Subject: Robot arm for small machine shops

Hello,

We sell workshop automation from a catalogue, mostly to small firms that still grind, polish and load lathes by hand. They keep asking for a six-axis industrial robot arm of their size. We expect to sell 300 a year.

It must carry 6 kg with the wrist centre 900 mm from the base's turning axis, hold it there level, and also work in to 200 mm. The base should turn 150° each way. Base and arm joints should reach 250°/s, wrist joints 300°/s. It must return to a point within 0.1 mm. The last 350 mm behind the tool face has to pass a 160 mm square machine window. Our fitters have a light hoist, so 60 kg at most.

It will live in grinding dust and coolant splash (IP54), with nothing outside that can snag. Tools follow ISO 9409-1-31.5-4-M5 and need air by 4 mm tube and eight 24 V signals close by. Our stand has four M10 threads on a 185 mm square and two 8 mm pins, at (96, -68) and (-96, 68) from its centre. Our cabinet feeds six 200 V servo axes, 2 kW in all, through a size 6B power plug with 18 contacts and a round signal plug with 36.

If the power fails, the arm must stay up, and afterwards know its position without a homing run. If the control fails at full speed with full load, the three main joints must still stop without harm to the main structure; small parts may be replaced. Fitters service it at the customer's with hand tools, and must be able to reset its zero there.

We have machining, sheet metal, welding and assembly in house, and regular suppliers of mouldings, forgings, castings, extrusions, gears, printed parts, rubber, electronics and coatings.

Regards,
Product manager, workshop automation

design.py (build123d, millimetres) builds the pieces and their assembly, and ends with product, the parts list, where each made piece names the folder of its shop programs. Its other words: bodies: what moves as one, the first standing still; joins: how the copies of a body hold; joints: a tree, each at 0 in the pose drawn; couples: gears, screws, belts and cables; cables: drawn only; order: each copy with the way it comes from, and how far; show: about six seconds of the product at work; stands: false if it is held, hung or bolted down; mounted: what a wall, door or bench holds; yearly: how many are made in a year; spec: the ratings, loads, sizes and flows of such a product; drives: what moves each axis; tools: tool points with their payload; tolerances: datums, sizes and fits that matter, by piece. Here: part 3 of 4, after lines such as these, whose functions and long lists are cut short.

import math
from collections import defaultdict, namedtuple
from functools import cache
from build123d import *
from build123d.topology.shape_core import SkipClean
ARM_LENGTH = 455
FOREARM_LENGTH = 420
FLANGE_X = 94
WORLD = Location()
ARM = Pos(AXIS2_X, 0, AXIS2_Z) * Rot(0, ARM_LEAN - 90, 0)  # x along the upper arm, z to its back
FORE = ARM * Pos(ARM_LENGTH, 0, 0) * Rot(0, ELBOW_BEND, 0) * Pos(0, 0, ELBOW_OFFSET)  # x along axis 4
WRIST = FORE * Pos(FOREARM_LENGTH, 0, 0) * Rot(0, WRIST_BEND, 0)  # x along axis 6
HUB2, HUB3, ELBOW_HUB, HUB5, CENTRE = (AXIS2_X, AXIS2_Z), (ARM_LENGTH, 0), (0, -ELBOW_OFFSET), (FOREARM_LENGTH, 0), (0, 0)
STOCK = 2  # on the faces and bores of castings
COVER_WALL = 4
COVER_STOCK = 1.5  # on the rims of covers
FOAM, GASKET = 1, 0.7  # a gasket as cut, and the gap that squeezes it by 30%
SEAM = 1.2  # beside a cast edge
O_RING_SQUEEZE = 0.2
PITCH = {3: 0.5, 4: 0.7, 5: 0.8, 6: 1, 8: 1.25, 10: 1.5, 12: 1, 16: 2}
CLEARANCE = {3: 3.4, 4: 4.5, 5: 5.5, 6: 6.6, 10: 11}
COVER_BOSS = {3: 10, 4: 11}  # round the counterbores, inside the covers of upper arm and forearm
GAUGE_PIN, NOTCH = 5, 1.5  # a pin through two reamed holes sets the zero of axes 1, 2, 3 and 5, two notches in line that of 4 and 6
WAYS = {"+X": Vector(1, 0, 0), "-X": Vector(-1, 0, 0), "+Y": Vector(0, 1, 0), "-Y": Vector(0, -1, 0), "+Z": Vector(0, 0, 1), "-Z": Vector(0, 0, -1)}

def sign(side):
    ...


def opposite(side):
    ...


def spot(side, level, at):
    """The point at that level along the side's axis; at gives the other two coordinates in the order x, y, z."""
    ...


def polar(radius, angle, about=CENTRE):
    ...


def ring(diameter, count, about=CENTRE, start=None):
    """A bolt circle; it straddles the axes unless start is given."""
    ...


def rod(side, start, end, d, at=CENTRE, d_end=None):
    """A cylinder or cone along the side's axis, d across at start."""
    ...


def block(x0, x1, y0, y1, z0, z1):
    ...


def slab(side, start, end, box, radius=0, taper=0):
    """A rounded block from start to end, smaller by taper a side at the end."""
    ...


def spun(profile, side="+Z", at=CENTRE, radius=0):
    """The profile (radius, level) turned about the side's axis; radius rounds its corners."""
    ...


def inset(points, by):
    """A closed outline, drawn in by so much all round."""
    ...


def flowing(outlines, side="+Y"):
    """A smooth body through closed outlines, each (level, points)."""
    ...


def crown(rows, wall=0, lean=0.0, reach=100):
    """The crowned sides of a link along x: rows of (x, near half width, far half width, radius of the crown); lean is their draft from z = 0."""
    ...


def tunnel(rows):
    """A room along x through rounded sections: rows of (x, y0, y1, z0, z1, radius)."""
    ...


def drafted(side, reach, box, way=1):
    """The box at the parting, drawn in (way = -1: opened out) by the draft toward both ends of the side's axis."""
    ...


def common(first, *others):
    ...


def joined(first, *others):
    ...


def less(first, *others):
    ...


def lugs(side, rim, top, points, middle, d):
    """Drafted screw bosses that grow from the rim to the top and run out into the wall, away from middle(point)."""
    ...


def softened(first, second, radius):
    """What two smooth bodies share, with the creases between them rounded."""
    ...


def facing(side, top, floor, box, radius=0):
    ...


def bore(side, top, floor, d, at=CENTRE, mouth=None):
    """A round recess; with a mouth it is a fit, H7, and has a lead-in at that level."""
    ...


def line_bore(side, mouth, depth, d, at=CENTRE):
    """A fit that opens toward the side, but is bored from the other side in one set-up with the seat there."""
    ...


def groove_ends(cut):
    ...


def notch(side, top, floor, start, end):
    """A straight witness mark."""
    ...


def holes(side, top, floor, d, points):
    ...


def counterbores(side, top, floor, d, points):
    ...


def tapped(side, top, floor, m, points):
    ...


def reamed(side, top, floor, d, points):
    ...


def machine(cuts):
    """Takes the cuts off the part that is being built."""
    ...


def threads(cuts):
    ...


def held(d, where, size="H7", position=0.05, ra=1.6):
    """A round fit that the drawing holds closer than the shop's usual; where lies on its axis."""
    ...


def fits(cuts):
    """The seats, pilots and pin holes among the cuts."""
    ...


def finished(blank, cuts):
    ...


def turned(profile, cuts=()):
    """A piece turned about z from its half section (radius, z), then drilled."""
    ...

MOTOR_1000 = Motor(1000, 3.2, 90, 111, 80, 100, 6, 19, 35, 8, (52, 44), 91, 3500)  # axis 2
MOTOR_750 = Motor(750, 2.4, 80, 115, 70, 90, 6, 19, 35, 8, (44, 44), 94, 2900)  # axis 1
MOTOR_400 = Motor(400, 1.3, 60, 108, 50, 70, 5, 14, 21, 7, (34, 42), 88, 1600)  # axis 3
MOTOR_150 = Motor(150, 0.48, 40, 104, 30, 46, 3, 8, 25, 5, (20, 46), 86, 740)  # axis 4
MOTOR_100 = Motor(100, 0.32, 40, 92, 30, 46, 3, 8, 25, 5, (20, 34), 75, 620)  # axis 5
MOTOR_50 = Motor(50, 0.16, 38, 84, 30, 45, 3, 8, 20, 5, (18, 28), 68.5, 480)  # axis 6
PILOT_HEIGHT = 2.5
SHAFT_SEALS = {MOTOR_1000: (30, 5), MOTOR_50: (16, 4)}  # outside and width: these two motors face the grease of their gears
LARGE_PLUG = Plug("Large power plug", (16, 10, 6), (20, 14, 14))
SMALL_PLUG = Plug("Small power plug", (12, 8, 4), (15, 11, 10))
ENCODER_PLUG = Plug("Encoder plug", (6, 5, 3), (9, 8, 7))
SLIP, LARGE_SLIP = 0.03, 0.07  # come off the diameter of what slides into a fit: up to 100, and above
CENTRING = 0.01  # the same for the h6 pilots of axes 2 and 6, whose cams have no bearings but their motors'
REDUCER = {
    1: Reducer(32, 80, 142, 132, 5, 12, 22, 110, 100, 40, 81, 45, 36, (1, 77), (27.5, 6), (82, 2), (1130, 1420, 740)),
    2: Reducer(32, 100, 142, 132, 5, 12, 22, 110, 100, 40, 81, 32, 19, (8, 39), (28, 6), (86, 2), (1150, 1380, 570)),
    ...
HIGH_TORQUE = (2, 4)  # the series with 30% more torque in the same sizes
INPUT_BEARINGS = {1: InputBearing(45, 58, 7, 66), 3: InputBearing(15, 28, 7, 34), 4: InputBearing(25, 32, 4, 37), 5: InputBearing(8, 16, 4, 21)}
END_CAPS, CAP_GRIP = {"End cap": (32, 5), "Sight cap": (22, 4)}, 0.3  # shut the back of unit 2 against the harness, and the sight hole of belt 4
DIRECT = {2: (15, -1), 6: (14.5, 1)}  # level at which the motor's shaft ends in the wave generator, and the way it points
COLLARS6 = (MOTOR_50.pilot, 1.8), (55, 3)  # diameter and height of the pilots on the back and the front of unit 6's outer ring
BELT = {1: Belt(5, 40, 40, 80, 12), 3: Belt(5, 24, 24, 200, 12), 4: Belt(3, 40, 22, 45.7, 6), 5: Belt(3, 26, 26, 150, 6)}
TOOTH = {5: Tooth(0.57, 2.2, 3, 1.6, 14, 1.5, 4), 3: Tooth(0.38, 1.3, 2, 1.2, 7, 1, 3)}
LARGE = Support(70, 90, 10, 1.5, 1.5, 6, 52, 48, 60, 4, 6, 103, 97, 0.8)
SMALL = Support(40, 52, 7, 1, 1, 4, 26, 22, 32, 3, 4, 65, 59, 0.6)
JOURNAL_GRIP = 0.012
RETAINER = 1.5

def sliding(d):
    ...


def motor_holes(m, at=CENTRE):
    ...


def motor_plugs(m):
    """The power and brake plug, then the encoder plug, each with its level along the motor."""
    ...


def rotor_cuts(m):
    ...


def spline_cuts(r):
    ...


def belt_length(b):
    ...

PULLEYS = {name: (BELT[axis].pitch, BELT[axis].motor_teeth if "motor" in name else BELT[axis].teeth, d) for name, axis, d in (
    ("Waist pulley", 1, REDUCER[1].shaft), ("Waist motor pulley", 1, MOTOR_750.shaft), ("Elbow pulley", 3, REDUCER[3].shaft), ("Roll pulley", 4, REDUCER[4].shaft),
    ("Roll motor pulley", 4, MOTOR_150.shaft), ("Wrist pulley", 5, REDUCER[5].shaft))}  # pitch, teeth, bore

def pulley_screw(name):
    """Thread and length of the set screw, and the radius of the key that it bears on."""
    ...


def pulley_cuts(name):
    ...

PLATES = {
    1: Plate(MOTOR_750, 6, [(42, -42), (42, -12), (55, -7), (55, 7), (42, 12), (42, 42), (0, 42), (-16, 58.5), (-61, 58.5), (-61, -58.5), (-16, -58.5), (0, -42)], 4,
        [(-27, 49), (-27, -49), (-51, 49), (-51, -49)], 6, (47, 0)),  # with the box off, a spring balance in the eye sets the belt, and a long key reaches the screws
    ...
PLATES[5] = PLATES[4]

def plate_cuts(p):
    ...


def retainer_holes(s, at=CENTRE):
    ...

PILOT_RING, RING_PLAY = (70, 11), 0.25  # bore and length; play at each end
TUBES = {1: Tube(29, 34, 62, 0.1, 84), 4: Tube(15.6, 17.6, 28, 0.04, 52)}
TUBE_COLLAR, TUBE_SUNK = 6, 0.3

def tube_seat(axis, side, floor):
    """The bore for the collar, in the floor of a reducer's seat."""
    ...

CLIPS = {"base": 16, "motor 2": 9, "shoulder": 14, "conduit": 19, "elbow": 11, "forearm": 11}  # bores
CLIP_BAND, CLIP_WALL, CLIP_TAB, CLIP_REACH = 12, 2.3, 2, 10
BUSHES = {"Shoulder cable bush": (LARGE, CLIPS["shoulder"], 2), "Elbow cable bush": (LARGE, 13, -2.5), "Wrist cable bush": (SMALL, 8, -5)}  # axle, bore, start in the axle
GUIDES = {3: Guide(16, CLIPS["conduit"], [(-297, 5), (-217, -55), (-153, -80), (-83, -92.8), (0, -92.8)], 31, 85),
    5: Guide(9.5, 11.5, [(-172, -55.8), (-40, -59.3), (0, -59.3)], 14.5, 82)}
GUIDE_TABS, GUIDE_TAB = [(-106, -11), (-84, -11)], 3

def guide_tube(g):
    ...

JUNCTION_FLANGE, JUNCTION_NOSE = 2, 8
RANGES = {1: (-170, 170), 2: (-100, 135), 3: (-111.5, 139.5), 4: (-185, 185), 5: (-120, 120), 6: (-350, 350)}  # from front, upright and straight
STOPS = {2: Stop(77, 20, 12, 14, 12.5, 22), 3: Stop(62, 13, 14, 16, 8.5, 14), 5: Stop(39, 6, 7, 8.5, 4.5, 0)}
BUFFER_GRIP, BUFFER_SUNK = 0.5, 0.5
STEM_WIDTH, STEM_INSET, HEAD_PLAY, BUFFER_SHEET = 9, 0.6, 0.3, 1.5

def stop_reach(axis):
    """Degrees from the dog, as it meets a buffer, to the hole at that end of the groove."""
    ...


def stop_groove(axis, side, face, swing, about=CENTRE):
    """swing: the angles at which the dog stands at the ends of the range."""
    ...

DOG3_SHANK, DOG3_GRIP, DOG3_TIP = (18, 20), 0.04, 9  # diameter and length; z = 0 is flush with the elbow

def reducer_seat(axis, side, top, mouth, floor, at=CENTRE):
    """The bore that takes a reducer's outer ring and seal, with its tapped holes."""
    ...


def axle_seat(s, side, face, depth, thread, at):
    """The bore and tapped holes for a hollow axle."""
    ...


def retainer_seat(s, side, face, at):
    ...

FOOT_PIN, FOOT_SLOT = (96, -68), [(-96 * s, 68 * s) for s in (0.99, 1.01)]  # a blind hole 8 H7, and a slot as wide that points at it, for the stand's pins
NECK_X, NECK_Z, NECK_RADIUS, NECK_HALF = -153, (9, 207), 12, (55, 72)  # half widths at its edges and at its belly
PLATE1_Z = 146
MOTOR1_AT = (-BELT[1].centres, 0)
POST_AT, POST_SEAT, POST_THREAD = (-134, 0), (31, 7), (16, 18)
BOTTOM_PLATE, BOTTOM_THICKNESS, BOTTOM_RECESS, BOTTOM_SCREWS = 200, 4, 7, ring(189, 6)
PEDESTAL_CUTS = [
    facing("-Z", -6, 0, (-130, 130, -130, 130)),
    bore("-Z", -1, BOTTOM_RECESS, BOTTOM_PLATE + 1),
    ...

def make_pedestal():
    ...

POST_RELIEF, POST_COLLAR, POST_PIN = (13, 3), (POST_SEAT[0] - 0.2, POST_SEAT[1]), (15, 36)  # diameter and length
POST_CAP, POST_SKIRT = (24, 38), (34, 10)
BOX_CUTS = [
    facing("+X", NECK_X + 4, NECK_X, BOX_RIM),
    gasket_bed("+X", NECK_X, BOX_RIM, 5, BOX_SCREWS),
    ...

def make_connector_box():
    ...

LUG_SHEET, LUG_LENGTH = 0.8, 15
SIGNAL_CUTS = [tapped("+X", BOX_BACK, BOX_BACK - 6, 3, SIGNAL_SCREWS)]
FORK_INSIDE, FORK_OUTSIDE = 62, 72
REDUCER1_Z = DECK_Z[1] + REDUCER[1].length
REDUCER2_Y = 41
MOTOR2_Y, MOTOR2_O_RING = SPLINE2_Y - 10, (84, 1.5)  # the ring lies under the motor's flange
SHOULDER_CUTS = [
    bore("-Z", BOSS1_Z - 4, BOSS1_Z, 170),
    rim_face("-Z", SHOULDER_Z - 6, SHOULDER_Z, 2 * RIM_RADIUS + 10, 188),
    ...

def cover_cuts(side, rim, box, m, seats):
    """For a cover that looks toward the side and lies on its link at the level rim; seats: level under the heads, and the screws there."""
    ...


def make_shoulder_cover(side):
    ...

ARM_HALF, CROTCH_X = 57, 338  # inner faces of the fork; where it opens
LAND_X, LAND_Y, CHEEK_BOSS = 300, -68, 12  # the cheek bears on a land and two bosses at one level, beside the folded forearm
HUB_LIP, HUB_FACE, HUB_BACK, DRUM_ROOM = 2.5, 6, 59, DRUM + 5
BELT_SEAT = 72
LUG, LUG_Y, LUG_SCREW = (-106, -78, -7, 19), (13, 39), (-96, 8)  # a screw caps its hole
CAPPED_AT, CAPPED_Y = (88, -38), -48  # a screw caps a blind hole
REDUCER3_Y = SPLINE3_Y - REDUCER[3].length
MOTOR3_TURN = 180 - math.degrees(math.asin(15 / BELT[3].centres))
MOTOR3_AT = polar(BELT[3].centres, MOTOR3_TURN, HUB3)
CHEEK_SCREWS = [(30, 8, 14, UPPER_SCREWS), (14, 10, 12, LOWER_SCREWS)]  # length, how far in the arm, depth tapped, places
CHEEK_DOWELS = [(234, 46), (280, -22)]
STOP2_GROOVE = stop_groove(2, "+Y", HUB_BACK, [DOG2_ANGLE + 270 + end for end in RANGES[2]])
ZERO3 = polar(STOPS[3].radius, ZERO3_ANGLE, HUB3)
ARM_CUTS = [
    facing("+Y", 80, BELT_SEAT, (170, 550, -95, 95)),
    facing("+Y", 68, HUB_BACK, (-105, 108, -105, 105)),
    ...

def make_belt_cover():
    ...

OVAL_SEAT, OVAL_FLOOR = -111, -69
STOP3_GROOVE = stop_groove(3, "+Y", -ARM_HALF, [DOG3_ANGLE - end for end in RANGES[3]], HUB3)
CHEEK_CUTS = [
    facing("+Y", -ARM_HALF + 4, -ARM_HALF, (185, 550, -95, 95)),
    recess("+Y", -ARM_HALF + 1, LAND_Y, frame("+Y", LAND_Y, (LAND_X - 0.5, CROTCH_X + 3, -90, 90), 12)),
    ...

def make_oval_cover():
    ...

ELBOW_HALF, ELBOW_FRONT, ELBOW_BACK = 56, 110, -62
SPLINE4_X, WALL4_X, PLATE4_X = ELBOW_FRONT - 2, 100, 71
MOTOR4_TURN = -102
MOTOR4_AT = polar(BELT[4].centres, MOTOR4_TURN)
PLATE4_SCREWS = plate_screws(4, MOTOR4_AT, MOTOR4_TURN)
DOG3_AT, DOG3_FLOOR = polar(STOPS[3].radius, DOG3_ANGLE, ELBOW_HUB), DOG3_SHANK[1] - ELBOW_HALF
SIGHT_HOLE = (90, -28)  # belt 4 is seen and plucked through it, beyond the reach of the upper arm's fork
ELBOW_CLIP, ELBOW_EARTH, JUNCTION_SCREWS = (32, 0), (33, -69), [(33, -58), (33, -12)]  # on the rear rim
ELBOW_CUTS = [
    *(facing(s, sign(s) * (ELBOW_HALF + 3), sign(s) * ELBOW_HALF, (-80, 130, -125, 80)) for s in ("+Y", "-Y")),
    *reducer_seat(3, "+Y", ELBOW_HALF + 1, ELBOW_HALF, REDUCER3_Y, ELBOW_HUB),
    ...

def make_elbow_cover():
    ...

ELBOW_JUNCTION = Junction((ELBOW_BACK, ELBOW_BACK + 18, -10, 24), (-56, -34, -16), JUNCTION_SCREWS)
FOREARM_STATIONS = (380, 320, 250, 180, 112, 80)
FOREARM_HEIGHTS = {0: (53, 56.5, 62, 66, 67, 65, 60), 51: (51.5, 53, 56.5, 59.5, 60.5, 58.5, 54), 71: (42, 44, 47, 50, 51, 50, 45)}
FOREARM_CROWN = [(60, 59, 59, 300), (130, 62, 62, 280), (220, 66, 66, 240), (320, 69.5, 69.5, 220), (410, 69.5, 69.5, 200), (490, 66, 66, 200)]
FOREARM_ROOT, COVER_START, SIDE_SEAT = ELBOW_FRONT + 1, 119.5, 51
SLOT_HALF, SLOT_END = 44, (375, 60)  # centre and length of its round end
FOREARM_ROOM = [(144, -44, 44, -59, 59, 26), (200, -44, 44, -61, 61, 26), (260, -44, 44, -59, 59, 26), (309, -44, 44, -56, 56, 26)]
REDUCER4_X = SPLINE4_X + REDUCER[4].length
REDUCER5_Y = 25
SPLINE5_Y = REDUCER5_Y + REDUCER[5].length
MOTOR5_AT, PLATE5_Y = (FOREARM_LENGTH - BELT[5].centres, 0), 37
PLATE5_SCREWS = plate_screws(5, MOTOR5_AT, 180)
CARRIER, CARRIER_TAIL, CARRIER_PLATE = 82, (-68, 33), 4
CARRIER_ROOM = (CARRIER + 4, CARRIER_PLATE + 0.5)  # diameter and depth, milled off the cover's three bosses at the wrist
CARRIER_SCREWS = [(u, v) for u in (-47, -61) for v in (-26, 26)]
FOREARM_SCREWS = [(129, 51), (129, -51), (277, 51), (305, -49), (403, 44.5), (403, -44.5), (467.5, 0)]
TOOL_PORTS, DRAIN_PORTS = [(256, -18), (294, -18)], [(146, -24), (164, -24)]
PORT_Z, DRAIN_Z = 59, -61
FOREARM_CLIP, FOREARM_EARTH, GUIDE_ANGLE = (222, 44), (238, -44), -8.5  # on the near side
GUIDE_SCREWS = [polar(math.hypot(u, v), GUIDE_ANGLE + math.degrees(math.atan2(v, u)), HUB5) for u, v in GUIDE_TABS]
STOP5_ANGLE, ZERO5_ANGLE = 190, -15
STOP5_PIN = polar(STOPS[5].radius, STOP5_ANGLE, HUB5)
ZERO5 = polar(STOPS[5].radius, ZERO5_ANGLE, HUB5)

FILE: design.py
FOREARM_CUTS = [
    *(facing(s, sign(s) * 66, sign(s) * SIDE_SEAT, (COVER_START - SEAM, 490, -85, 85)) for s in ("+Y", "-Y")),
    *(tapped(s, sign(s) * SIDE_SEAT, sign(s) * (SIDE_SEAT - 6), 3, [(x, -sign(s) * z) for x, z in FOREARM_SCREWS]) for s in ("+Y", "-Y")),
    bore("+Y", SIDE_SEAT + 1, SLOT_HALF - 2, CARRIER, HUB5, SIDE_SEAT),
    tapped("+Y", SIDE_SEAT, SIDE_SEAT - 11, 4, [(FOREARM_LENGTH + u, v) for u, v in CARRIER_SCREWS]),
    facing("+Y", SIDE_SEAT + 1, PLATE5_Y, (MOTOR5_AT[0] - 28, MOTOR5_AT[0] + 28, -38, 38), 6),
    tapped("+Y", PLATE5_Y, PLATE5_Y - 10, 4, PLATE5_SCREWS),
    *line_bore("-Y", -SIDE_SEAT, 9, SMALL.outer, HUB5),
    retainer_seat(SMALL, "-Y", -SIDE_SEAT, HUB5),
    tapped("-Y", -SIDE_SEAT, 2 - SLOT_HALF, 6, [STOP5_PIN]),
    tapped("-Y", -SIDE_SEAT, 7.2 - SIDE_SEAT, 4, [FOREARM_CLIP, FOREARM_EARTH]),
    tapped("-Y", -SIDE_SEAT, 8.5 - SIDE_SEAT, 4, GUIDE_SCREWS),
    reamed("-Y", -SIDE_SEAT, 2 - SLOT_HALF, GAUGE_PIN, [ZERO5]),
    notch("+Y", 66, 59.5, (FOREARM_ROOT - 4, 0), (FOREARM_ROOT + 5, 0)),
    facing("-X", FOREARM_ROOT - 5, FOREARM_ROOT, (-80, 80, -85, 85)),
    *reducer_seat(4, "-X", FOREARM_ROOT - 1, FOREARM_ROOT, REDUCER4_X),
    tube_seat(4, "-X", REDUCER4_X),
    bore("-X", REDUCER4_X + TUBE_COLLAR - 1, REDUCER4_X + 12, 22),
    counterbores("+Z", 70, PORT_Z, 17, TOOL_PORTS),
    tapped("+Z", PORT_Z, PORT_Z - 9.5, 12, TOOL_PORTS),
    counterbores("-Z", -70, DRAIN_Z, 11, DRAIN_PORTS),
    tapped("-Z", DRAIN_Z, DRAIN_Z + 10, 5, DRAIN_PORTS),
]
FOREARM_COVER_CUTS = cover_cuts("-Y", -SIDE_SEAT, (90, 505, -95, 95), 3, {-SIDE_SEAT - 3: FOREARM_SCREWS[:2], -SIDE_SEAT - 5: FOREARM_SCREWS[2:]})
FOREARM_COVER_CUTS += [bore("+Y", 1 - SIDE_SEAT, -SIDE_SEAT - CARRIER_ROOM[1], CARRIER_ROOM[0], HUB5)]


def forearm_flank(wall=0):
    outlines = []
    for y in (-71, -51, 0, 51, 71):
        r, *heights = FOREARM_HEIGHTS[abs(y)]
        top = list(zip(FOREARM_STATIONS, heights))
        outlines.append((y, inset([*(polar(r, a, HUB5) for a in (0, 30, 60, 90)), *top, (65, 0), *((x, -z) for x, z in top[::-1]),
            *(polar(r, a, HUB5) for a in (-90, -60, -30))], wall)))
    return flowing(outlines)


@cache
def forearm_form():
    """The forearm with its covers, before they are cut from it."""
    return softened(forearm_flank(), crown(FOREARM_CROWN), 4)


@cache
def forearm_skin():
    body = common(forearm_form(), drafted("+Y", 80, (FOREARM_ROOT - STOCK - 1, 600, -150, 150)))
    return less(body, *(slab("+Y", s * (SIDE_SEAT + STOCK), s * 80, (COVER_START + COVER_STOCK, 600, -150, 150), taper=-1) for s in (1, -1)))


@cache
def forearm_rooms():
    """The fork's slot."""
    x, length = SLOT_END
    with BuildSketch(Plane.XY.offset(-75)) as plan:
        with Locations((x, 0)):
            Ellipse(length, SLOT_HALF)
            Rectangle(110, 2 * SLOT_HALF, align=(Align.MIN, Align.CENTER))
    slot = joined(Solid.extrude(plan.sketch.face(), (0, 0, 150)), rod("+Y", 0, 60, CARRIER - 2 * STOCK, HUB5), rod("+Y", -60, 0, SMALL.outer - 2 * STOCK, HUB5))
    r, mx = REDUCER[4].outer / 2 - STOCK, MOTOR5_AT[0]
    bosses = [*(rod("+Z", 52, 70, 22, p) for p in TOOL_PORTS), *(rod("+Z", -53, -70, 14, p) for p in DRAIN_PORTS)]
    inside = less(tunnel(FOREARM_ROOM), block(mx - 36, 330, PLATE5_Y - 8, 60, -70, 70), *bosses)
    inside = joined(inside, spun([(0, 100), (r, 100), (r, REDUCER4_X - STOCK), (9, REDUCER4_X - STOCK), (9, 150), (0, 150)], "+X"),
        slab("+Y", -60, -30, (152, 303, -38, 38), 12), slab("+Y", 30, 60, (152, 226, -38, 38), 12))
    return [slot, joined(inside, slab("+Y", 20, 45, (mx - 23, mx + 23, -22.5, 22.5), 3), slab("+Y", PLATE5_Y + STOCK, 60, (mx - 26, mx + 26, -36, 36), 5))]


def forearm_casting():
    return less(forearm_skin(), *forearm_rooms())


def make_forearm():
    return finished(forearm_casting(), FOREARM_CUTS)


@cache
def forearm_cover_form():
    """The near cover; the far one is the same piece, turned about axis 4."""
    rim, wall = -SIDE_SEAT + COVER_STOCK, COVER_WALL - 0.5
    outside = common(forearm_form(), slab("+Y", rim, -80, (COVER_START, 600, -150, 150), taper=1))
    inside = common(forearm_flank(wall + 0.5), crown(FOREARM_CROWN, wall), slab("+Y", rim + 1, -80, (COVER_START + 5.5, 600, -150, 150), taper=1))
    return outside, less(inside, *lugs("+Y", rim + 2, -72, FOREARM_SCREWS, lambda p: (p[0] if p[0] < 400 else FOREARM_LENGTH, 0), COVER_BOSS[3]))


@cache
def make_forearm_cover():
    return finished(less(*forearm_cover_form()), FOREARM_COVER_CUTS)


def make_wrist_guide():
    """Its tab lies on the near cheek."""
    g, (x0, z), (x1, _) = GUIDES[5], *GUIDE_TABS
    with BuildPart() as part:
        add([guide_tube(g), slab("+Y", -SIDE_SEAT, -SIDE_SEAT - GUIDE_TAB, (x0 - 6, x1 + 6, z - 6, -g.bore / 2 + 1), 2)])
        add(guide_tube(g._replace(outer=g.bore, bore=g.bore / 2)), mode=Mode.SUBTRACT)
        machine([counterbores("-Y", -SIDE_SEAT - GUIDE_TAB - 1, 1 - SIDE_SEAT, CLEARANCE[4], GUIDE_TABS)])
    return part.part


# The carrier holds the axis 5 reducer's inner ring in the far cheek; z = 0 lies on the cheek
CARRIER_DEPTH = SIDE_SEAT - SLOT_HALF
CARRIER_CUTS = [
    bore("-Z", -CARRIER_DEPTH - 1, SPLINE5_Y - SIDE_SEAT, REDUCER[5].inner, mouth=-CARRIER_DEPTH),
    bore("-Z", SPLINE5_Y - SIDE_SEAT - 1, CARRIER_PLATE + 1, INPUT_BEARINGS[5].hub + 2),
    holes("-Z", SPLINE5_Y - SIDE_SEAT, CARRIER_PLATE + 1, CLEARANCE[3], ring(REDUCER[5].inner_circle, 12)),
    holes("-Z", 0, CARRIER_PLATE + 1, CLEARANCE[4], CARRIER_SCREWS),
]


def carrier_outline():
    x, half = CARRIER_TAIL
    with BuildSketch() as sketch:
        Circle(CARRIER / 2 + 1)
        with Locations((x / 2, 0)):
            RectangleRounded(-x, 2 * half, 6)
        fillet(sketch.vertices().filter_by_position(Axis.X, x / 2, -10), 8)
    return sketch.sketch


def make_wrist_carrier():
    with BuildPart() as part:
        extrude(carrier_outline(), amount=CARRIER_PLATE, dir=(0, 0, 1))
        add(spun([(0, 0), ((CARRIER - SLIP) / 2, 0), ((CARRIER - SLIP) / 2, -CARRIER_DEPTH), (0, -CARRIER_DEPTH)]))
        machine(CARRIER_CUTS)
    return part.part


# ---------------------------------------------------------------- wrist
WRIST_RADIUS, WRIST_HALF, WRIST_FRONT = 51, 42, 59
MOTOR6_X, REDUCER6_X = 42.5, 48
SPLINE6_X = REDUCER6_X + REDUCER[6].length
NOSE_FLANGE, NOSE_BARREL, NOSE_BORE, NOSE_STEP, NOSE_END = 84, 62, COLLARS6[1][0], 64, 87.5
NOSE_SCREWS = ring(76.5, 12)
STOP5_GROOVE = stop_groove(5, "-Y", -WRIST_HALF, [STOP5_ANGLE + end for end in RANGES[5]])
WRIST_EARTH, EARTH_X, EARTH_RIB = (4, 27), 28, (16, 46, -2, 10, 22, 50)  # the lug lies on a rib over motor 6
WRIST_CUTS = [
    *(facing(s, sign(s) * (WRIST_HALF + 3), sign(s) * WRIST_HALF, (-70, 80, -70, 70)) for s in ("+Y", "-Y")),
    *reducer_seat(5, "+Y", WRIST_HALF + 1, WRIST_HALF, REDUCER5_Y),
    bore("+Y", REDUCER5_Y + 1, 19, SMALL.spigot + 4),
    *axle_seat(SMALL, "-Y", -WRIST_HALF, 12, 10.5, CENTRE),
    STOP5_GROOVE,
    reamed("-Y", -WRIST_HALF, 5 - WRIST_HALF, GAUGE_PIN, [polar(STOPS[5].radius, ZERO5_ANGLE)]),
    facing("+X", WRIST_FRONT + 5, WRIST_FRONT, (-60, 60, -60, 60)),
    bore("+X", WRIST_FRONT + 1, MOTOR6_X - 0.5, REDUCER[6].outer, mouth=WRIST_FRONT),
    facing("+X", MOTOR6_X, EARTH_X, (WRIST_EARTH[0] - 17, WRIST_EARTH[0] + 7, WRIST_EARTH[1] - 7, WRIST_EARTH[1] + 6), 4),
    tapped("+X", WRIST_FRONT, WRIST_FRONT - 7, 3, NOSE_SCREWS),
    tapped("+X", EARTH_X, EARTH_X - 6.5, 4, [WRIST_EARTH]),
]

@cache
def wrist_skin():
    y = WRIST_HALF + STOCK
    with BuildPart() as part:
        with BuildSketch():
            with BuildLine():
                Polyline((WRIST_RADIUS - 4, -y), (0, -y), (0, y), (WRIST_RADIUS - 4, y))
                ThreePointArc((WRIST_RADIUS - 4, y), (WRIST_RADIUS, 0), (WRIST_RADIUS - 4, -y))
            make_face()
        revolve(axis=Axis.Y)
        add(rod("+X", 10, WRIST_FRONT + 5, 93, d_end=NOSE_FLANGE - 1.5))
        add(drafted("+Y", y - 0.2, (-99, WRIST_FRONT + STOCK + 1, -99, 99)), mode=Mode.INTERSECT)
        add(rod("+Y", REDUCER5_Y + STOCK, 50, REDUCER[5].outer - 6, d_end=REDUCER[5].outer - 4), mode=Mode.SUBTRACT)
    return part.part.solid()


@cache
def wrist_room():
    drum = less(spun([(0, -33), (45, -33), (45, 20.3), (0, 20.3)], "+Y", radius=4), block(*EARTH_RIB))
    return joined(drum, slab("+X", 0, 45, (-33, 20.3, -21.5, 21.5), 6), rod("+X", MOTOR6_X + 1.5, 70, REDUCER[6].outer - 2 * STOCK), rod("+Y", -50, -20, SMALL.spigot - 2 * STOCK))


def wrist_casting():
    return less(wrist_skin(), wrist_room())


def make_wrist_body():
    return finished(wrist_casting(), WRIST_CUTS)


# The turned pieces of axis 6 lie along z, measured from the wrist centre
# Motor and reducer are centred in the one bore of the motor flange, with an O-ring between their pilots, and the nose on the reducer's front pilot, with another round it.
# Only the reducer fits the wrist's bore: flange and nose clear it
SPIGOT6 = REDUCER[6].outer / 2 - 0.25
MOTOR6_O_RING, NOSE_O_RING = (27, 1.5), (NOSE_BORE, 1)
MOTOR_FLANGE_PROFILE = [(MOTOR_50.pilot / 2 + 0.3, MOTOR6_X), (SPIGOT6 - 0.5, MOTOR6_X), (SPIGOT6, MOTOR6_X + 0.5), (SPIGOT6, REDUCER6_X),
    (MOTOR_50.pilot / 2 + 0.2, REDUCER6_X), (MOTOR_50.pilot / 2, REDUCER6_X - 0.2), (MOTOR_50.pilot / 2, MOTOR6_X + 0.3)]
MOTOR_FLANGE_CUTS = [
    counterbores("-Z", MOTOR6_X - 1, MOTOR6_X + 3, 8, ring(REDUCER[6].outer_circle, 8)),
    holes("-Z", MOTOR6_X + 3, REDUCER6_X + 1, CLEARANCE[3], ring(REDUCER[6].outer_circle, 8)),
    tapped("-Z", MOTOR6_X, REDUCER6_X + 1, 3, motor_holes(MOTOR_50)),
]
NOSE_BACK = REDUCER6_X + REDUCER[6].ring
NOSE_SEAL = (NOSE_END - 8, 6)  # where it begins, and its width
TOOL_PILOT, TOOL_BORE, TOOL_CIRCLE = 40, 20, 31.5  # ISO 9409-1-31.5-4-M5. Tools centre on the pilot, which stands 6.5 out of the nose, or in the bore, 6 deep
TOOL_OUTER = TOOL_PILOT - 0.02  # the middle of h8
ZERO6_ANGLE = 202.5
NOSE_GROOVE = (NOSE_BORE / 2 + 1.5 * NOSE_O_RING[1], NOSE_BACK + (1 - O_RING_SQUEEZE) * NOSE_O_RING[1])  # radius and floor
NOSE_PROFILE = [(NOSE_GROOVE[0], NOSE_BACK), (SPIGOT6 - 0.5, NOSE_BACK), (SPIGOT6, NOSE_BACK + 0.5), (SPIGOT6, WRIST_FRONT), (NOSE_FLANGE / 2, WRIST_FRONT),
    (NOSE_FLANGE / 2, NOSE_STEP - 0.4), (NOSE_FLANGE / 2 - 0.4, NOSE_STEP), (NOSE_BARREL / 2, NOSE_STEP),
                (NOSE_BARREL / 2, NOSE_END - 0.8), (NOSE_BARREL / 2 - 0.8, NOSE_END), (TOOL_PILOT / 2 + 0.5, NOSE_END), (TOOL_PILOT / 2 + 0.5, sum(NOSE_SEAL)),
                (NOSE_BORE / 2, sum(NOSE_SEAL)), (NOSE_BORE / 2, NOSE_GROOVE[1] + 0.2), (NOSE_BORE / 2 + 0.2, NOSE_GROOVE[1]), NOSE_GROOVE]
NOSE_CUTS = [
    tapped("-Z", NOSE_BACK, NOSE_BACK + 5.5, 3, ring(REDUCER[6].outer_circle, 8)),
    counterbores("+Z", NOSE_STEP + 1, NOSE_STEP - 3, 6, NOSE_SCREWS),
    holes("+Z", NOSE_STEP - 3, WRIST_FRONT - 0.5, CLEARANCE[3], NOSE_SCREWS),
    notch("+Z", NOSE_END + 1, NOSE_END - 0.3, *(polar(TOOL_PILOT / 2 + out, ZERO6_ANGLE) for out in (-1, 5))),
]
TOOL_SKIRT, TOOL_BASE = SPLINE6_X - 2.5, SPLINE6_X + 4  # the skirt centres the flange on the reducer's inner ring
TOOL_PROFILE = [(0, TOOL_SKIRT), (NOSE_BORE / 2 - 0.3, TOOL_SKIRT), (NOSE_BORE / 2 - 0.3, TOOL_BASE), (TOOL_OUTER / 2, TOOL_BASE),
    (TOOL_OUTER / 2, FLANGE_X - 0.6), (TOOL_PILOT / 2 - 0.6, FLANGE_X),
                (TOOL_BORE / 2 + 0.4, FLANGE_X), (TOOL_BORE / 2, FLANGE_X - 0.4), (TOOL_BORE / 2, FLANGE_X - 6), (0, FLANGE_X - 6)]
TOOL_HOLES = ring(TOOL_CIRCLE, 8, start=0)
TOOL_CUTS = [
    tapped("+Z", FLANGE_X, FLANGE_X - 8, 5, TOOL_HOLES[1:]),
    reamed("+Z", FLANGE_X, FLANGE_X - 6, 5, TOOL_HOLES[:1]),
    notch("+Z", FLANGE_X + 1, FLANGE_X - 0.3, *(polar(TOOL_PILOT / 2 + out, ZERO6_ANGLE) for out in (1.5, -3))),
    bore("-Z", TOOL_SKIRT - 1, SPLINE6_X, REDUCER[6].inner, mouth=TOOL_SKIRT),
    counterbores("-Z", SPLINE6_X - 1, SPLINE6_X + 1, REDUCER[6].shaft + 2, [CENTRE]),
    holes("-Z", SPLINE6_X, TOOL_BASE + 0.5, CLEARANCE[3], ring(REDUCER[6].inner_circle, 8)),
]
TOOL_CENTRE = holes("+Z", FLANGE_X - 6, FLANGE_X - 11, 10, [CENTRE])


def make_motor_flange():
    return turned(MOTOR_FLANGE_PROFILE, MOTOR_FLANGE_CUTS)


def make_nose_ring():
    return turned(NOSE_PROFILE, NOSE_CUTS)


def make_tool_flange():
    return turned(TOOL_PROFILE, [TOOL_CENTRE, *TOOL_CUTS])


PORT_BODY = [(6, -7), (6, 0), (8, 0), (8, 4.5), (7.4, 5)]  # M12 x 1; z = 0 is the shoulder, which has its own seal


def make_tool_signal_socket():
    return turned([(3, -7), *PORT_BODY, (4.5, 5), (4.5, 1), (0, 1), (0, -5), (3, -5)])


def make_air_fitting():
    """A 4 mm tube goes into each end."""
    return turned([(2, -7), *PORT_BODY, (2, 5), (2, 0), (1.25, 0), (1.25, -2), (2, -2)])


# Gaskets: the cover whose rim each is cut to, the side that the cover looks to, and the level of the link's face.
# At the bottom the step is in the pedestal, which stands for the cover, and the plate for the link
GASKETS = {
    "Bottom gasket": (make_pedestal, "+Z", BOTTOM_RECESS),
    "Box gasket": (make_connector_box, "-X", NECK_X),
    "Shoulder gasket": (lambda: make_shoulder_cover("+Y"), "+Y", FORK_OUTSIDE),
    "Belt cover gasket": (make_belt_cover, "+Y", BELT_SEAT),
    "Oval gasket": (make_oval_cover, "-Y", OVAL_SEAT),
    "Elbow gasket": (make_elbow_cover, "-X", ELBOW_BACK),
    "Forearm gasket": (make_forearm_cover, "-Y", -SIDE_SEAT),
}


def make_gasket(name):
    """As cut: it reaches into cover and link by what they squeeze it."""
    make_cover, side, level = GASKETS[name]
    cover, rim = make_cover(), level + sign(side) * GASKET
    on_rim = [f for f in cover.faces().filter_by(GeomType.PLANE) if abs(f.center().dot(WAYS["+" + side[1]]) - rim) < 0.01 and abs(f.normal_at().dot(WAYS[side])) > 0.999]
    with BuildPart() as part:
        extrude(max(on_rim, key=lambda f: f.area).translate(WAYS[side] * (FOAM - GASKET) / 2), amount=FOAM, dir=-WAYS[side])
    return part.part


# ---------------------------------------------------------------- pieces
WHITE, BLACK, CAST = "#f4f4f2 gloss paint", "#222224 satin paint", "aluminium A356"
PIECES = {name: {"folder": name.lower().replace(" ", "_"), "material": material, "finish": finish} for material, finish, names in (
    (CAST, BLACK, ["Pedestal", "Connector box"]),
    (CAST, WHITE, ["Shoulder", "Shoulder cover near", "Shoulder cover far", "Upper arm", "Belt cover", "Cheek", "Oval cover", "Elbow housing", "Elbow cover", "Forearm",
        "Forearm cover", "Wrist body"]),
    ("aluminium 6061-T6", "aluminium", ["Wrist carrier", "Motor flange", "Nose ring", "Pilot ring", "Roll cable tube", *PULLEYS]),
    ("steel C45", "nickel", ["Tool flange"]),
    ("steel C45", "blackened steel", ["Large axle", "Small axle"]),
    ("alloy steel 42CrMo4", "blackened steel", ["Stop post", "Axis 2 dog", "Axis 3 dog"]),
    ("aluminium 5052-H32", "aluminium", ["Axis 2 crush block", "Axis 3 crush block"]),
    ("mild steel S235", "zinc steel", ["Bottom plate", "Waist motor plate", "Elbow motor plate", "Wrist motor plate", "Large retainer", "Small retainer"]),
    ("acetal (POM)", "white plastic", ["Waist cable tube"]),
    ("PA12", "white plastic", ["Wrist cable guide"]),
    ("rubber NBR", "black rubber", BUSHES),
    ("foam", "black rubber", GASKETS),  # closed-cell nitrile
    ("FR4", "green", ["Battery board"]),
) for name in names}
LINKS = {"Pedestal": PEDESTAL_CUTS, "Shoulder": SHOULDER_CUTS, "Upper arm": ARM_CUTS, "Cheek": CHEEK_CUTS, "Elbow housing": ELBOW_CUTS, "Forearm": FOREARM_CUTS,
    "Wrist body": WRIST_CUTS}
for name, cuts in {
    **LINKS, "Connector box": BOX_CUTS, "Motor flange": MOTOR_FLANGE_CUTS, "Nose ring": NOSE_CUTS, "Tool flange": TOOL_CUTS,
    "Waist motor plate": plate_cuts(PLATES[1]), "Elbow motor plate": plate_cuts(PLATES[3]), "Wrist motor plate": plate_cuts(PLATES[4]),
    **{name: pulley_cuts(name) for name in PULLEYS},
}.items():
    PIECES[name]["threads"] = threads(cuts)
PIECES["Stop post"]["threads"] = [{"male": True, "d": POST_THREAD[0], "pitch": PITCH[POST_THREAD[0]], "from": [0, 0, -POST_RELIEF[1]], "to": [0, 0, -POST_THREAD[1]]}]


on_z = lambda z: (0, 0, z)
TOLERANCES = {
    **{name: fits(cuts) for name, cuts in LINKS.items()},
    "Pedestal": [*fits(PEDESTAL_CUTS), held(8, spot("-Z", 1.2, FOOT_SLOT[0]))],  # the last is the slot's width, at its round end
    "Shoulder": [{**fit, "size": "H6"} if fit["d"] == MOTOR_1000.pilot else fit for fit in fits(SHOULDER_CUTS)],
    "Tool flange": [*fits(TOOL_CUTS), held(TOOL_OUTER, on_z(FLANGE_X - 2), "js8", ra=0.8), held(TOOL_BORE, on_z(FLANGE_X - 3))],
    "Nose ring": [held(NOSE_BORE, on_z(NOSE_GROOVE[1] + 1.2), "H6", 0.02)],
    "Motor flange": [held(MOTOR_50.pilot, on_z(REDUCER6_X - 1), "H6")],
    "Wrist carrier": [*fits(CARRIER_CUTS), held(CARRIER - SLIP, on_z(-CARRIER_DEPTH / 2), "h7")],
    "Axis 2 dog": [held(sliding(STOPS[2].dog), on_z(5), "js7")],
    "Axis 3 dog": [held(DOG3_SHANK[0] + DOG3_GRIP, on_z(-DOG3_SHANK[1] / 2), "js6", ra=0.8)],
    "Pilot ring": [held(MOTOR_1000.pilot - CENTRING, on_z(PILOT_RING[1] / 2), "js6")],
    **{f"{size} axle": [held(s.bore + JOURNAL_GRIP, on_z(s.collar + s.width / 2), "js6", ra=0.8)] for size, s in (("Large", LARGE), ("Small", SMALL))},
    **{name: [held(TUBES[axis].collar + TUBES[axis].grip, on_z(-TUBE_COLLAR / 2), size)] for name, axis, size in (("Waist cable tube", 1, "js9"), ("Roll cable tube", 4, "js7"))},
    **{name: [held(d, on_z(1))] for name, (_, _, d) in PULLEYS.items()},
}


def buy(name, what, finish, material, grams, **more):
    PIECES[name] = {"bought": what, "finish": finish, "material": material, "grams": round(grams, 1), **more}


MOTORS = {1: MOTOR_750, 2: MOTOR_1000, 3: MOTOR_400, 4: MOTOR_150, 5: MOTOR_100, 6: MOTOR_50}
for m in MOTORS.values():
    what = f"AC servo motor {m.watts} W 200 V {m.torque} N m, {m.frame} frame, keyed shaft, with 24 V brake {m.torque} N m and 17 bit multi-turn absolute encoder"
    if m in SHAFT_SEALS:
        what += ", and oil seal {} x {} x {} NBR".format(m.shaft, *SHAFT_SEALS[m])
        buy(f"Shaft seal {m.watts} W", what, "black rubber", "rubber NBR", math.prod(SHAFT_SEALS[m]) / 30)
    buy(f"Stator {m.watts} W", what, "black paint", "steel", 0.56 * m.grams)
    buy(f"Rotor {m.watts} W", what, "steel", "steel", (0.19 if m.frame < 60 else 0.24) * m.grams, threads=threads(rotor_cuts(m)))
    buy(f"Brake {m.watts} W", what, "dark grey paint", "steel", 0.17 * m.grams)
    buy(f"Encoder {m.watts} W", what, "black plastic", "PA6-GF30", 0.05 * m.grams)
for axis, r in REDUCER.items():
    what = f"strain wave reducer size {r.size}, {r.ratio}:1, {'high-torque series, ' * (axis in HIGH_TORQUE)}with crossed roller bearing, input {r.shaft} x {r.reach[1]}"
    if axis in INPUT_BEARINGS:
        what += " in two sealed ball bearings {} x {} x {}".format(*INPUT_BEARINGS[axis])
    buy(f"Flexspline {axis}", what, "steel", "steel", r.grams[0])
    buy(f"Circular spline {axis}", what, "steel", "steel", r.grams[1], threads=threads(spline_cuts(r)))
    buy(f"Wave generator {axis}", what, "steel", "steel", r.grams[2])
for axis, b in BELT.items():
    buy(f"Belt {axis}", f"toothed belt HTD {belt_length(b)}-{b.pitch}M-{b.width}, {b.pitch} mm pitch, glass cord", "black rubber", "rubber CR",
        b.pitch * b.width * b.centres / 500)
for size, s, number in (("Large", LARGE, 61814), ("Small", SMALL, 61808)):
    for which in ("inner", "outer"):
        buy(f"{size} bearing {which} ring", f"deep groove ball bearing {number}-2RS, {s.bore} x {s.outer} x {s.width}", "steel", "bearing steel 100Cr6",
            s.bore * s.outer * s.width / (660 if which == "inner" else 1000))
    buy(f"{size} wave spring", f"wave spring washer for a {s.outer} bore, {s.waves} waves, free height {2 * s.spring + 1:g}", "steel", "spring steel", s.outer**2 / 3500,
        flexible=True)
buy("Power connector", "rectangular connector size 6B with hood and gland: earthed frame for two modules, one of 6 contacts 16 A 500 V and one of 12 contacts 10 A 250 V",
    "#222224 paint", "aluminium A380", 350)
buy("Signal connector", "angled round connector, 36 contacts 2 A, shielded", "#222224 paint", "aluminium A380", 90, threads=threads(SIGNAL_CUTS))
buy(LARGE_PLUG.name, "keyed motor and brake plug, 6 crimp contacts 20 A 400 V at 5 mm pitch", "black plastic", "PA6-GF30", 9)
buy(SMALL_PLUG.name, "keyed motor and brake plug, 6 crimp contacts 9 A 250 V at 4 mm pitch", "black plastic", "PA6-GF30", 4)
buy(ENCODER_PLUG.name, "keyed encoder plug, 7 crimp contacts 1 A", "black plastic", "PA6-GF30", 2)
for half in ("socket", "plug"):
    buy(f"Junction {half}", f"keyed modular connector, {half} half: 13 crimp contacts 9 A 250 V, 23 of 2 A, one coupling for 4 mm tube", "grey plastic", "PA6-GF30", 22)
    buy(f"Base {half}", f"keyed modular connector, {half} half: 4 crimp contacts 20 A 400 V, 16 of 9 A 250 V, 19 of 2 A, one coupling for 4 mm tube",
        "grey plastic", "PA6-GF30", 32)
for d in sorted(set(CLIPS.values())):
    buy(f"P-clip {d}", f"rubber-lined P-clip for {d} mm, band {CLIP_BAND}, M4 eye", "black rubber", "steel", 4 + d / 2)
for axis in (2, 3):
    buy(f"Axis {axis} buffer", f"self-adhesive urethane pad {STEM_WIDTH} x {STOPS[axis].depth - BUFFER_SUNK:g} x {BUFFER_SHEET}, 95 Shore A", "black rubber", "TPU", 0.2)
buy("Axis 5 buffer", f"urethane bumper plug {STOPS[5].hole + BUFFER_GRIP:g} x {STOPS[5].depth - BUFFER_SUNK:g}, 95 Shore A", "black rubber", "TPU", 0.3)
for name, (d, width) in END_CAPS.items():
    buy(name, f"sealing end cap {d} x {width} NBR", "black rubber", "rubber NBR", d * width / 23)
buy("Elbow conduit", f"corrugated PA12 conduit {GUIDES[3].outer} x {GUIDES[3].bore}, 340 long, with glue-lined shrink boot", "black plastic", "PA12", 22, flexible=True)
buy("Blanking plug", f"rubber blanking plug for a {GAUGE_PIN} mm hole", "black rubber", "rubber NBR", 0.2)
PORT_THREAD = [{"male": True, "d": 12, "pitch": PITCH[12], "from": [0, 0, 0], "to": [0, 0, -7]}]
buy("Tool signal socket", "M12 panel socket, 12 contacts 1.5 A 30 V", "nickel", "brass C360", 12, threads=PORT_THREAD)
buy("Air fitting", "M12 x 1 bulkhead push-in fitting for 4 mm tube", "nickel", "brass C360", 12, threads=PORT_THREAD)
buy("Stop buffer", "flanged urethane bumper cap {} x {} for a {} mm pin, 90 Shore A".format(*POST_CAP, POST_PIN[0]), "black rubber", "TPU", 18)
buy("Earth lug", "toothed, self-locking ring terminal M4, for one or two wires of 2.5 mm2", "tin", "copper", 1.5)
buy("Diamond pin", "diamond locating pin 6 x 14, hardened and ground", "steel", "steel", 2.5)
PIECES["Dowel"] = {"bought": "ISO2338 6x14"}

# ---------------------------------------------------------------- places and order of assembly
PLACES, BODIES, JOINS, COUPLES = defaultdict(list), defaultdict(list, base=[]), [], []


def at(link, side, level, where=CENTRE, turn=0):
    """On a link, with z toward the side and x along the angle turn."""
    return link * Location(Plane(spot(side, level, where), x_dir=spot(side, 0, polar(1, turn)), z_dir=WAYS[side]))


def point(link, p):
    return (link * Pos(p)).position


def way(link, side):
    return point(link, WAYS[side] if isinstance(side, str) else side) - link.position


def put(name, body, *places):
    copies = [f"{name}-{len(PLACES[name]) + k + 1}" for k in range(len(places))]
    PLACES[name] += places
    BODIES[body] += copies
    return copies


def step(copies, link, side, travel):
    return {"put": copies, "from": way(link, side), "travel": travel}


def group(name, steps, link, side, travel):
    return [{"group": name, "steps": steps}, step(["@" + name], link, side, travel)]


def screws(body, m, length, link, side, level, points, standard="ISO4762", locked=True):
    """Screws whose heads bear at that level and look toward the side. The arm shakes, so they go in with medium thread lock."""
    name = ("Screw" if standard == "ISO4762" else "Button screw") + f" M{m}x{length}" + " with thread lock" * locked
    PIECES[name] = {"bought": f"{standard} M{m}x{length}", "finish": "blackened steel"}
    return step(put(name, body, *(at(link, side, level, p) for p in points)), link, side, length + 5)


def cover(name, gasket, body, place, link, side, travel, gasket_place=None):
    return [step(put(gasket, body, gasket_place or place), link, side, travel), step(put(name, body, place), link, side, travel)]


def motor(axis, body, place):
    """The four parts of a motor, and the step that plugs it in."""
    watts, rotor = MOTORS[axis].watts, f"motor {axis}"
    copies = [c for part in ("Stator", "Rotor", "Brake", "Encoder") for c in put(f"{part} {watts} W", rotor if part == "Rotor" else body, place)]
    MOTOR_COPIES[axis], MOTOR_PLACES[axis] = copies, place
    plugs = [put(plug.name, body, place * at(WORLD, "+X", MOTORS[axis].frame / 2, (0, z)))[0] for plug, z in motor_plugs(MOTORS[axis])]
    JOINS.extend([plug, socket, "press"] for plug, socket in zip(plugs, copies[2:]))
    if MOTORS[axis] in SHAFT_SEALS:
        copies += put(f"Shaft seal {watts} W", body, at(place, "-Z", PILOT_HEIGHT))
    return copies, step(plugs, place, "+X", 8)


def reducer(axis, outer, inner, turn=0):
    """outer, inner: the body that carries that ring, and the reducer's place in its frame; turn is the input's."""
    return [*put(f"Flexspline {axis}", *outer), *put(f"Circular spline {axis}", *inner),
        *put(f"Wave generator {axis}", f"motor {axis}" if axis in DIRECT else f"input {axis}", inner[1] * Rot(0, 0, turn))]


def o_ring(size, body, place, face, travel=60):
    """It bears on a face at that level of the place, and lies behind it."""
    name = "O-ring {}x{}".format(*size)
    PIECES[name] = {"bought": "ORING {}x{}".format(*size)}
    return step(put(name, body, place * Pos(0, 0, face - (1 - O_RING_SQUEEZE) * size[1] / 2)), place, "+Z", travel)


def pressed(name, body, housing, *places):
    copies = put(name, body, *places)
    JOINS.extend([copy, housing, "press"] for copy in copies)
    return copies


def lip_seal(shaft, outer, width, body, housing, place):
    name = f"Lip seal {shaft}x{outer}x{width}"
    buy(name, f"radial shaft seal {shaft} x {outer} x {width} NBR", "black rubber", "rubber NBR", outer * width / 30)
    return pressed(name, body, housing, place)


def geared(axis, housing, moving, outer, fixed, inner, length, turn=0):
    """Bolts a reducer into the link that it moves, and seals it."""
    r = REDUCER[axis]
    seal = lip_seal(r.inner, r.outer, r.seal[1], moving, housing, outer * Pos(0, 0, r.seal[0]))
    return [step(reducer(axis, (moving, outer), (fixed, inner), turn), outer, "+Z", 60),
        screws(moving, r.screw, length, outer, "+Z", r.ring, ring(r.outer_circle, r.count)), step(seal, outer, "+Z", 70), o_ring(r.o_ring, fixed, inner, r.length)]


def spline_screws(axis, body, length, link, side, level, about=CENTRE, start=None):
    r = REDUCER[axis]
    return screws(body, r.screw, length, link, side, level, ring(r.inner_circle, r.count, about, start))


def pulley(name, body, shaft, teeth, flipped):
    """Slides a pulley onto the shaft's +z end and locks it; teeth is where they begin."""
    face, (m, length, key) = TOOTH[PULLEYS[name][0]].face, pulley_screw(name)
    place = at(shaft, "-Z", teeth + face) if flipped else at(shaft, "+Z", teeth)
    screw = f"Set screw M{m}x{length} with thread lock"
    PIECES[screw] = {"bought": f"ISO4026 M{m}x{length}"}
    copies = put(name, body, place)
    PULLEY_COPIES[body] = copies[0]
    return [step(copies, shaft, "+Z", 40), step(put(screw, body, at(place, "+X", key + length, (0, face / 2))), place, "+X", 16)]


def belted(axis, body, plate, wheel, place, turn, teeth, flipped, length):
    """A motor with its plate and pulley; place is the motor's face, with x away from the driven pulley."""
    m = MOTORS[axis]
    copies, plugs = motor(axis, body, place * Rot(0, 0, turn))
    steps = [{"put": copies}, step(put(plate, body, place), place, "+Z", 45), screws(body, m.screw, length, place, "-Z", -m.flange, motor_holes(m))]
    return steps + pulley(wheel, f"motor {axis}", place * Rot(0, 0, turn), teeth, flipped), plugs


def belt(axis, body, place):
    b = BELT[axis]
    return put(f"Belt {axis}", body, place * Pos(-b.centres, 0, TEETH[axis][1] + TOOTH[b.pitch].face / 2))


def looped(copies):
    """The belt is looped over the pulleys while the motor plate is slack; "wound" stands for that"""
    return {"put": copies, "in_place": "wound"}


def support(size, s, moving, fixed, place, housing, length, bush):
    """Axle, bearing, spring, retainer and cable bush; place is the axle's seat, housing the same in the frame of the link that holds the bearing."""
    axle, end = put(f"{size} axle", moving, place), s.collar + s.width - 0.5
    rings = [*pressed(f"{size} bearing inner ring", moving, axle[0], place * Pos(0, 0, s.collar)), *put(f"{size} bearing outer ring", fixed, housing * Pos(0, 0, s.collar))]
    face = s.collar + s.width + s.spring
    return [
        *group(f"{moving} axle", [{"put": axle}, step(rings, place, "+Z", 30)], place, "+Z", 70),
        step(put(f"{size} wave spring", fixed, housing * Pos(0, 0, face - s.spring)), place, "+Z", 60),
        step(put(f"{size} retainer", fixed, housing * Pos(0, 0, face)), place, "+Z", 60),
        screws(fixed, 3, 6, housing, "+Z", face + RETAINER, retainer_holes(s)),
        screws(moving, s.screw, length, place, "+Z", end, ring(s.circle, s.count)),
        step(pressed(bush, moving, axle[0], place * Pos(0, 0, BUSHES[bush][2])), place, "+Z", 60),
    ]


def clip(which, body, link, side, level, where, turn, sunk=False):
    """A P-clip with its bore toward the angle turn from its screw; a sunk one is turned over, and hangs into the opening beside its seat."""
    face = level + sign(side) * CLIP_TAB
    up = opposite(side) if sunk else side
    plane = Plane(spot(side, face if sunk else level, where), x_dir=spot(side, 0, polar(1, turn)).cross(WAYS[up]), z_dir=WAYS[up])
    CLIP_PLACES[which] = body, link * Location(plane)
    return [step(put(f"P-clip {CLIPS[which]}", *CLIP_PLACES[which]), link, side, 30), screws(body, 4, 8, link, side, face, [where])]


def junction(name, j, body, link):
    """The socket is screwed on; the plug is brought in beside it and latches."""
    socket, draw = put(f"{name} socket", body, link), math.copysign(JUNCTION_NOSE + 1, j.levels[2] - j.levels[1])
    return [step(socket, link, "-X", 30), screws(body, 4, 8, link, "-X", j.section[0] - JUNCTION_FLANGE, j.screws),
        {"put": pressed(f"{name} plug", body, socket[0], link), "path": [way(link, (0, 0, draw)), way(link, (-40, 0, 0))]}]


def earth(which, body, link, side, level, where, turn):
    """A lug with a screw of its own on a bare machined face; its teeth lock it. turn is the way in which its wires leave."""
    LUG_PLACES[which] = body, at(link, side, level, where, turn)
    return [step(put("Earth lug", *LUG_PLACES[which]), link, side, 30), screws(body, 4, 6, link, side, level + sign(side) * LUG_SHEET, [where], locked=False)]


def buffers(axis, body, housing, link, cut):
    """Pressed into the holes at both ends of a stop's groove."""
    return step(pressed(f"Axis {axis} buffer", body, housing, *(at(link, cut.side, cut.floor, p) for p in groove_ends(cut))), link, cut.side, 15)


def crush_blocks(axis, body, housing, link, cut):
    """Bonded by their heads into the holes at both ends of a stop's groove; one is turned over."""
    _, start, end, about = cut.where
    height, reach, steps = STOPS[axis].depth - BUFFER_SUNK, stop_reach(axis), []
    for side, turn in ((cut.side, start + reach), (opposite(cut.side), end - reach)):
        place = at(link, side, cut.floor + sign(cut.side) * height * (side != cut.side), about, turn)
        block, buffer = (put(f"Axis {axis} {name}", body, place) for name in ("crush block", "buffer"))
        JOINS.extend([[*block, housing, "glue"], [*buffer, *block, "glue"]])
        steps += [step(block, link, cut.side, 20), step(buffer, link, cut.side, 20)]
    return steps


def blanked(body, housing, link, side, level, where):
    return step(pressed("Blanking plug", body, housing, at(link, side, level, where)), link, side, 15)


MOTOR_COPIES, MOTOR_PLACES, PULLEY_COPIES, CLIP_PLACES, LUG_PLACES = {}, {}, {}, {}, {}
TEETH = {1: (60, 21), 3: (46, 6), 4: (41, 19), 5: (30.5, 18.5)}  # where the pulleys' teeth begin, along the reducer and along the motor

# Axis 6: motor, reducer, nose and flange go into the wrist as one cartridge
AXIS6 = at(WRIST, "+X", 0, turn=180)
GEAR6 = AXIS6 * Pos(0, 0, REDUCER6_X)
motor6, plugs6 = motor(6, "wrist", AXIS6 * Pos(0, 0, MOTOR6_X))
nose = [{"put": put("Nose ring", "wrist", AXIS6)}, step(lip_seal(TOOL_PILOT, NOSE_BORE, NOSE_SEAL[1], "wrist", "Nose ring-1", AXIS6 * Pos(0, 0, NOSE_SEAL[0])), AXIS6, "-Z", 40)]
cartridge = [
    {"put": motor6}, step(put("Motor flange", "wrist", AXIS6), AXIS6, "+Z", 30), screws("wrist", 3, 10, AXIS6, "-Z", MOTOR6_X - MOTOR_50.flange, motor_holes(MOTOR_50)),
    o_ring(MOTOR6_O_RING, "wrist", GEAR6, -COLLARS6[0][1]), step(reducer(6, ("wrist", GEAR6), ("flange", GEAR6)), AXIS6, "+Z", 30),
    screws("motor 6", 3, 8, GEAR6, "+Z", DIRECT[6][0] + 2, [CENTRE]),
    o_ring(REDUCER[6].o_ring, "flange", GEAR6, REDUCER[6].length), o_ring(NOSE_O_RING, "wrist", AXIS6, NOSE_GROOVE[1]),
    step(put("Tool flange", "flange", AXIS6), AXIS6, "+Z", 20), spline_screws(6, "flange", 10, AXIS6, "+Z", TOOL_BASE),
    *group("nose", nose, AXIS6, "+Z", 50), screws("wrist", 3, 14, AXIS6, "-Z", MOTOR6_X + 3, ring(REDUCER[6].outer_circle, 8)), plugs6,
]
wrist = [{"put": put("Wrist body", "wrist", WRIST)}, *earth("wrist", "wrist", WRIST, "+X", EARTH_X, WRIST_EARTH, 180), *group("cartridge", cartridge, WRIST, "+X", 120),
    screws("wrist", 3, 8, AXIS6, "+Z", NOSE_STEP - 3, NOSE_SCREWS), buffers(5, "wrist", "Wrist body-1", WRIST, STOP5_GROOVE)]

# Axis 5
GEAR5, CARRIER_PLACE, DRIVE5 = at(FORE, "+Y", REDUCER5_Y, HUB5, 90), at(FORE, "+Y", SIDE_SEAT, HUB5), at(FORE, "+Y", PLATE5_Y, MOTOR5_AT, 180)
GUIDE5 = FORE * Pos(FOREARM_LENGTH, 0, 0) * Rot(0, -GUIDE_ANGLE, 0)
drive5, plugs5 = belted(5, "forearm", "Wrist motor plate", "Wrist pulley", DRIVE5, 90, TEETH[5][1], False, 8)
forearm = [
    {"put": put("Forearm", "forearm", FORE)}, *group("wrist", wrist, FORE, "+X", 120),
    *geared(5, "Wrist body-1", "wrist", at(WRIST, "+Y", REDUCER5_Y), "forearm", GEAR5, 12),
    step(put("Wrist carrier", "forearm", CARRIER_PLACE), FORE, "+Y", 30), screws("forearm", 4, 10, CARRIER_PLACE, "+Z", CARRIER_PLATE, CARRIER_SCREWS),
    spline_screws(5, "forearm", 10, CARRIER_PLACE, "+Z", CARRIER_PLATE),
    *support("Small", SMALL, "wrist", "forearm", at(WRIST, "-Y", -WRIST_HALF), at(FORE, "-Y", -WRIST_HALF, HUB5), 12, "Wrist cable bush"),
    screws("forearm", 6, 12, FORE, "-Y", -SIDE_SEAT, [STOP5_PIN], "ISO7380"), blanked("forearm", "Forearm-1", FORE, "-Y", -SIDE_SEAT, ZERO5),
    *pulley("Wrist pulley", "input 5", GEAR5, TEETH[5][0], True), *group("drive 5", drive5, FORE, "+Y", 130),
    screws("forearm", 4, 10, FORE, "+Y", PLATE5_Y + PLATES[5].thickness, PLATE5_SCREWS),
    plugs5, looped(belt(5, "forearm", DRIVE5)),
    *clip("forearm", "forearm", FORE, "-Y", -SIDE_SEAT, FOREARM_CLIP, -90, sunk=True),
    step(put("Wrist cable guide", "forearm", GUIDE5), FORE, "-Y", 30), screws("forearm", 4, 10, FORE, "-Y", -SIDE_SEAT - GUIDE_TAB, GUIDE_SCREWS),
    *earth("forearm", "forearm", FORE, "-Y", -SIDE_SEAT, FOREARM_EARTH, 90),
    step([*put("Tool signal socket", "forearm", at(FORE, "+Z", PORT_Z, TOOL_PORTS[0])), *put("Air fitting", "forearm", at(FORE, "+Z", PORT_Z, TOOL_PORTS[1]))], FORE, "+Z", 20),
    screws("forearm", 5, 6, FORE, "-Z", DRAIN_Z, DRAIN_PORTS, "ISO7380"),
]

# Axis 4
GEAR4, DRIVE4 = at(FORE, "-X", REDUCER4_X), at(FORE, "+X", PLATE4_X - PLATES[4].thickness, MOTOR4_AT, MOTOR4_TURN)
forearm += [step(pressed("Roll cable tube", "forearm", "Forearm-1", GEAR4), FORE, "-X", 40), *geared(4, "Forearm-1", "forearm", GEAR4, "elbow", GEAR4, 16),
    *pulley("Roll pulley", "input 4", GEAR4, TEETH[4][0], False)]
drive4, plugs4 = belted(4, "elbow", "Wrist motor plate", "Roll motor pulley", DRIVE4, 180, TEETH[4][1], False, 8)
elbow = [
    {"put": put("Elbow housing", "elbow", FORE)}, *group("forearm", forearm, FORE, "+X", 60), spline_screws(4, "elbow", 14, FORE, "-X", WALL4_X),
    # the belt is hung on the driven pulley, and the motor's pulley enters it from behind
    step(belt(4, "elbow", DRIVE4), FORE, "-X", 180), *group("drive 4", [*drive4, plugs4], FORE, "-X", 180),
    screws("elbow", 4, 10, FORE, "-X", PLATE4_X - PLATES[4].thickness, PLATE4_SCREWS),
    step(pressed("Sight cap", "elbow", "Elbow housing-1", at(FORE, "-Y", ELBOW_HALF - 0.5, SIGHT_HOLE)), FORE, "+Y", 15),
    *junction("Junction", ELBOW_JUNCTION, "elbow", FORE),
    *clip("elbow", "elbow", FORE, "-X", ELBOW_BACK, ELBOW_CLIP, 180, sunk=True), *earth("elbow", "elbow", FORE, "-X", ELBOW_BACK, ELBOW_EARTH, 180),
    step(pressed("Axis 3 dog", "elbow", "Elbow housing-1", at(FORE, "-Y", -ELBOW_HALF, DOG3_AT)), FORE, "-Y", 30),
]

# Axis 3
GEAR3, DRIVE3, GUIDE3 = at(ARM, "+Y", REDUCER3_Y, HUB3), at(ARM, "+Y", BELT_SEAT, MOTOR3_AT, MOTOR3_TURN), ARM * Pos(ARM_LENGTH, 0, 0)
elbow += geared(3, "Elbow housing-1", "elbow", at(FORE, "+Y", REDUCER3_Y, ELBOW_HUB), "arm", GEAR3, 20)
drive3, plugs3 = belted(3, "arm", "Elbow motor plate", "Elbow pulley", DRIVE3, 0, TEETH[3][1], True, 12)
dowel_line = math.degrees(math.atan2(*(b - a for a, b in list(zip(*CHEEK_DOWELS))[::-1])))
dowels = [put(name, "arm", at(ARM, "-Y", -ARM_HALF + 7, p, dowel_line))[0] for name, p in zip(("Dowel", "Diamond pin"), CHEEK_DOWELS)]
JOINS += [[dowel, "Upper arm-1", "press"] for dowel in dowels]
arm = [
    {"put": put("Upper arm", "arm", ARM)}, step(dowels, ARM, "-Y", 20), *group("elbow", elbow, ARM, "-Y", 170), spline_screws(3, "arm", 12, ARM, "+Y", BELT_SEAT, HUB3),
    *group("cheek", [{"put": put("Cheek", "arm", ARM)}, *crush_blocks(3, "arm", "Cheek-1", ARM, STOP3_GROOVE)], ARM, "-Y", 40),
    *(screws("arm", 6, length, ARM, "-Y", LAND_Y + grip - length, points) for length, grip, _, points in CHEEK_SCREWS),
    *support("Large", LARGE, "elbow", "arm", at(FORE, "-Y", -ELBOW_HALF, ELBOW_HUB), at(ARM, "-Y", -ELBOW_HALF, HUB3), 20, "Elbow cable bush"),
    *pulley("Elbow pulley", "input 3", GEAR3, TEETH[3][0], False), blanked("arm", "Upper arm-1", ARM, "+Y", BELT_SEAT, ZERO3),
    *crush_blocks(2, "arm", "Upper arm-1", ARM, STOP2_GROOVE),
    screws("arm", 6, 8, ARM, "-Y", CAPPED_Y, [CAPPED_AT]), screws("arm", 5, 8, ARM, "-Y", LUG_Y[0] + 4, [LUG_SCREW]),
]

# Axis 2
GEAR2 = at(WORLD, "-Y", REDUCER2_Y, HUB2, 15)
arm += geared(2, "Upper arm-1", "arm", at(ARM, "-Y", REDUCER2_Y), "shoulder", GEAR2, 30, -105)
ARM_ENTRY = [way(ARM, (0, (FORK_INSIDE - HUB_BACK) / 2, 0)), way(ARM, (220, 0, 0))]  # midway between the drum's faced seat and the far cheek
motor2, plugs2 = motor(2, "shoulder", at(WORLD, "+Y", MOTOR2_Y, HUB2, -90))

# Axis 1
GEAR1, DRIVE1 = at(WORLD, "-Z", REDUCER1_Z), at(WORLD, "+Z", PLATE1_Z - PLATES[1].thickness, MOTOR1_AT, 180)
shoulder = [
    {"put": put("Shoulder", "shoulder", WORLD)}, step(pressed("Waist cable tube", "shoulder", "Shoulder-1", GEAR1), WORLD, "-Z", 50),
    *geared(1, "Shoulder-1", "shoulder", GEAR1, "base", GEAR1, 30), *pulley("Waist pulley", "input 1", GEAR1, TEETH[1][0], False),
]
drive1, plugs1 = belted(1, "base", "Waist motor plate", "Waist motor pulley", DRIVE1, 0, TEETH[1][1], False, 14)
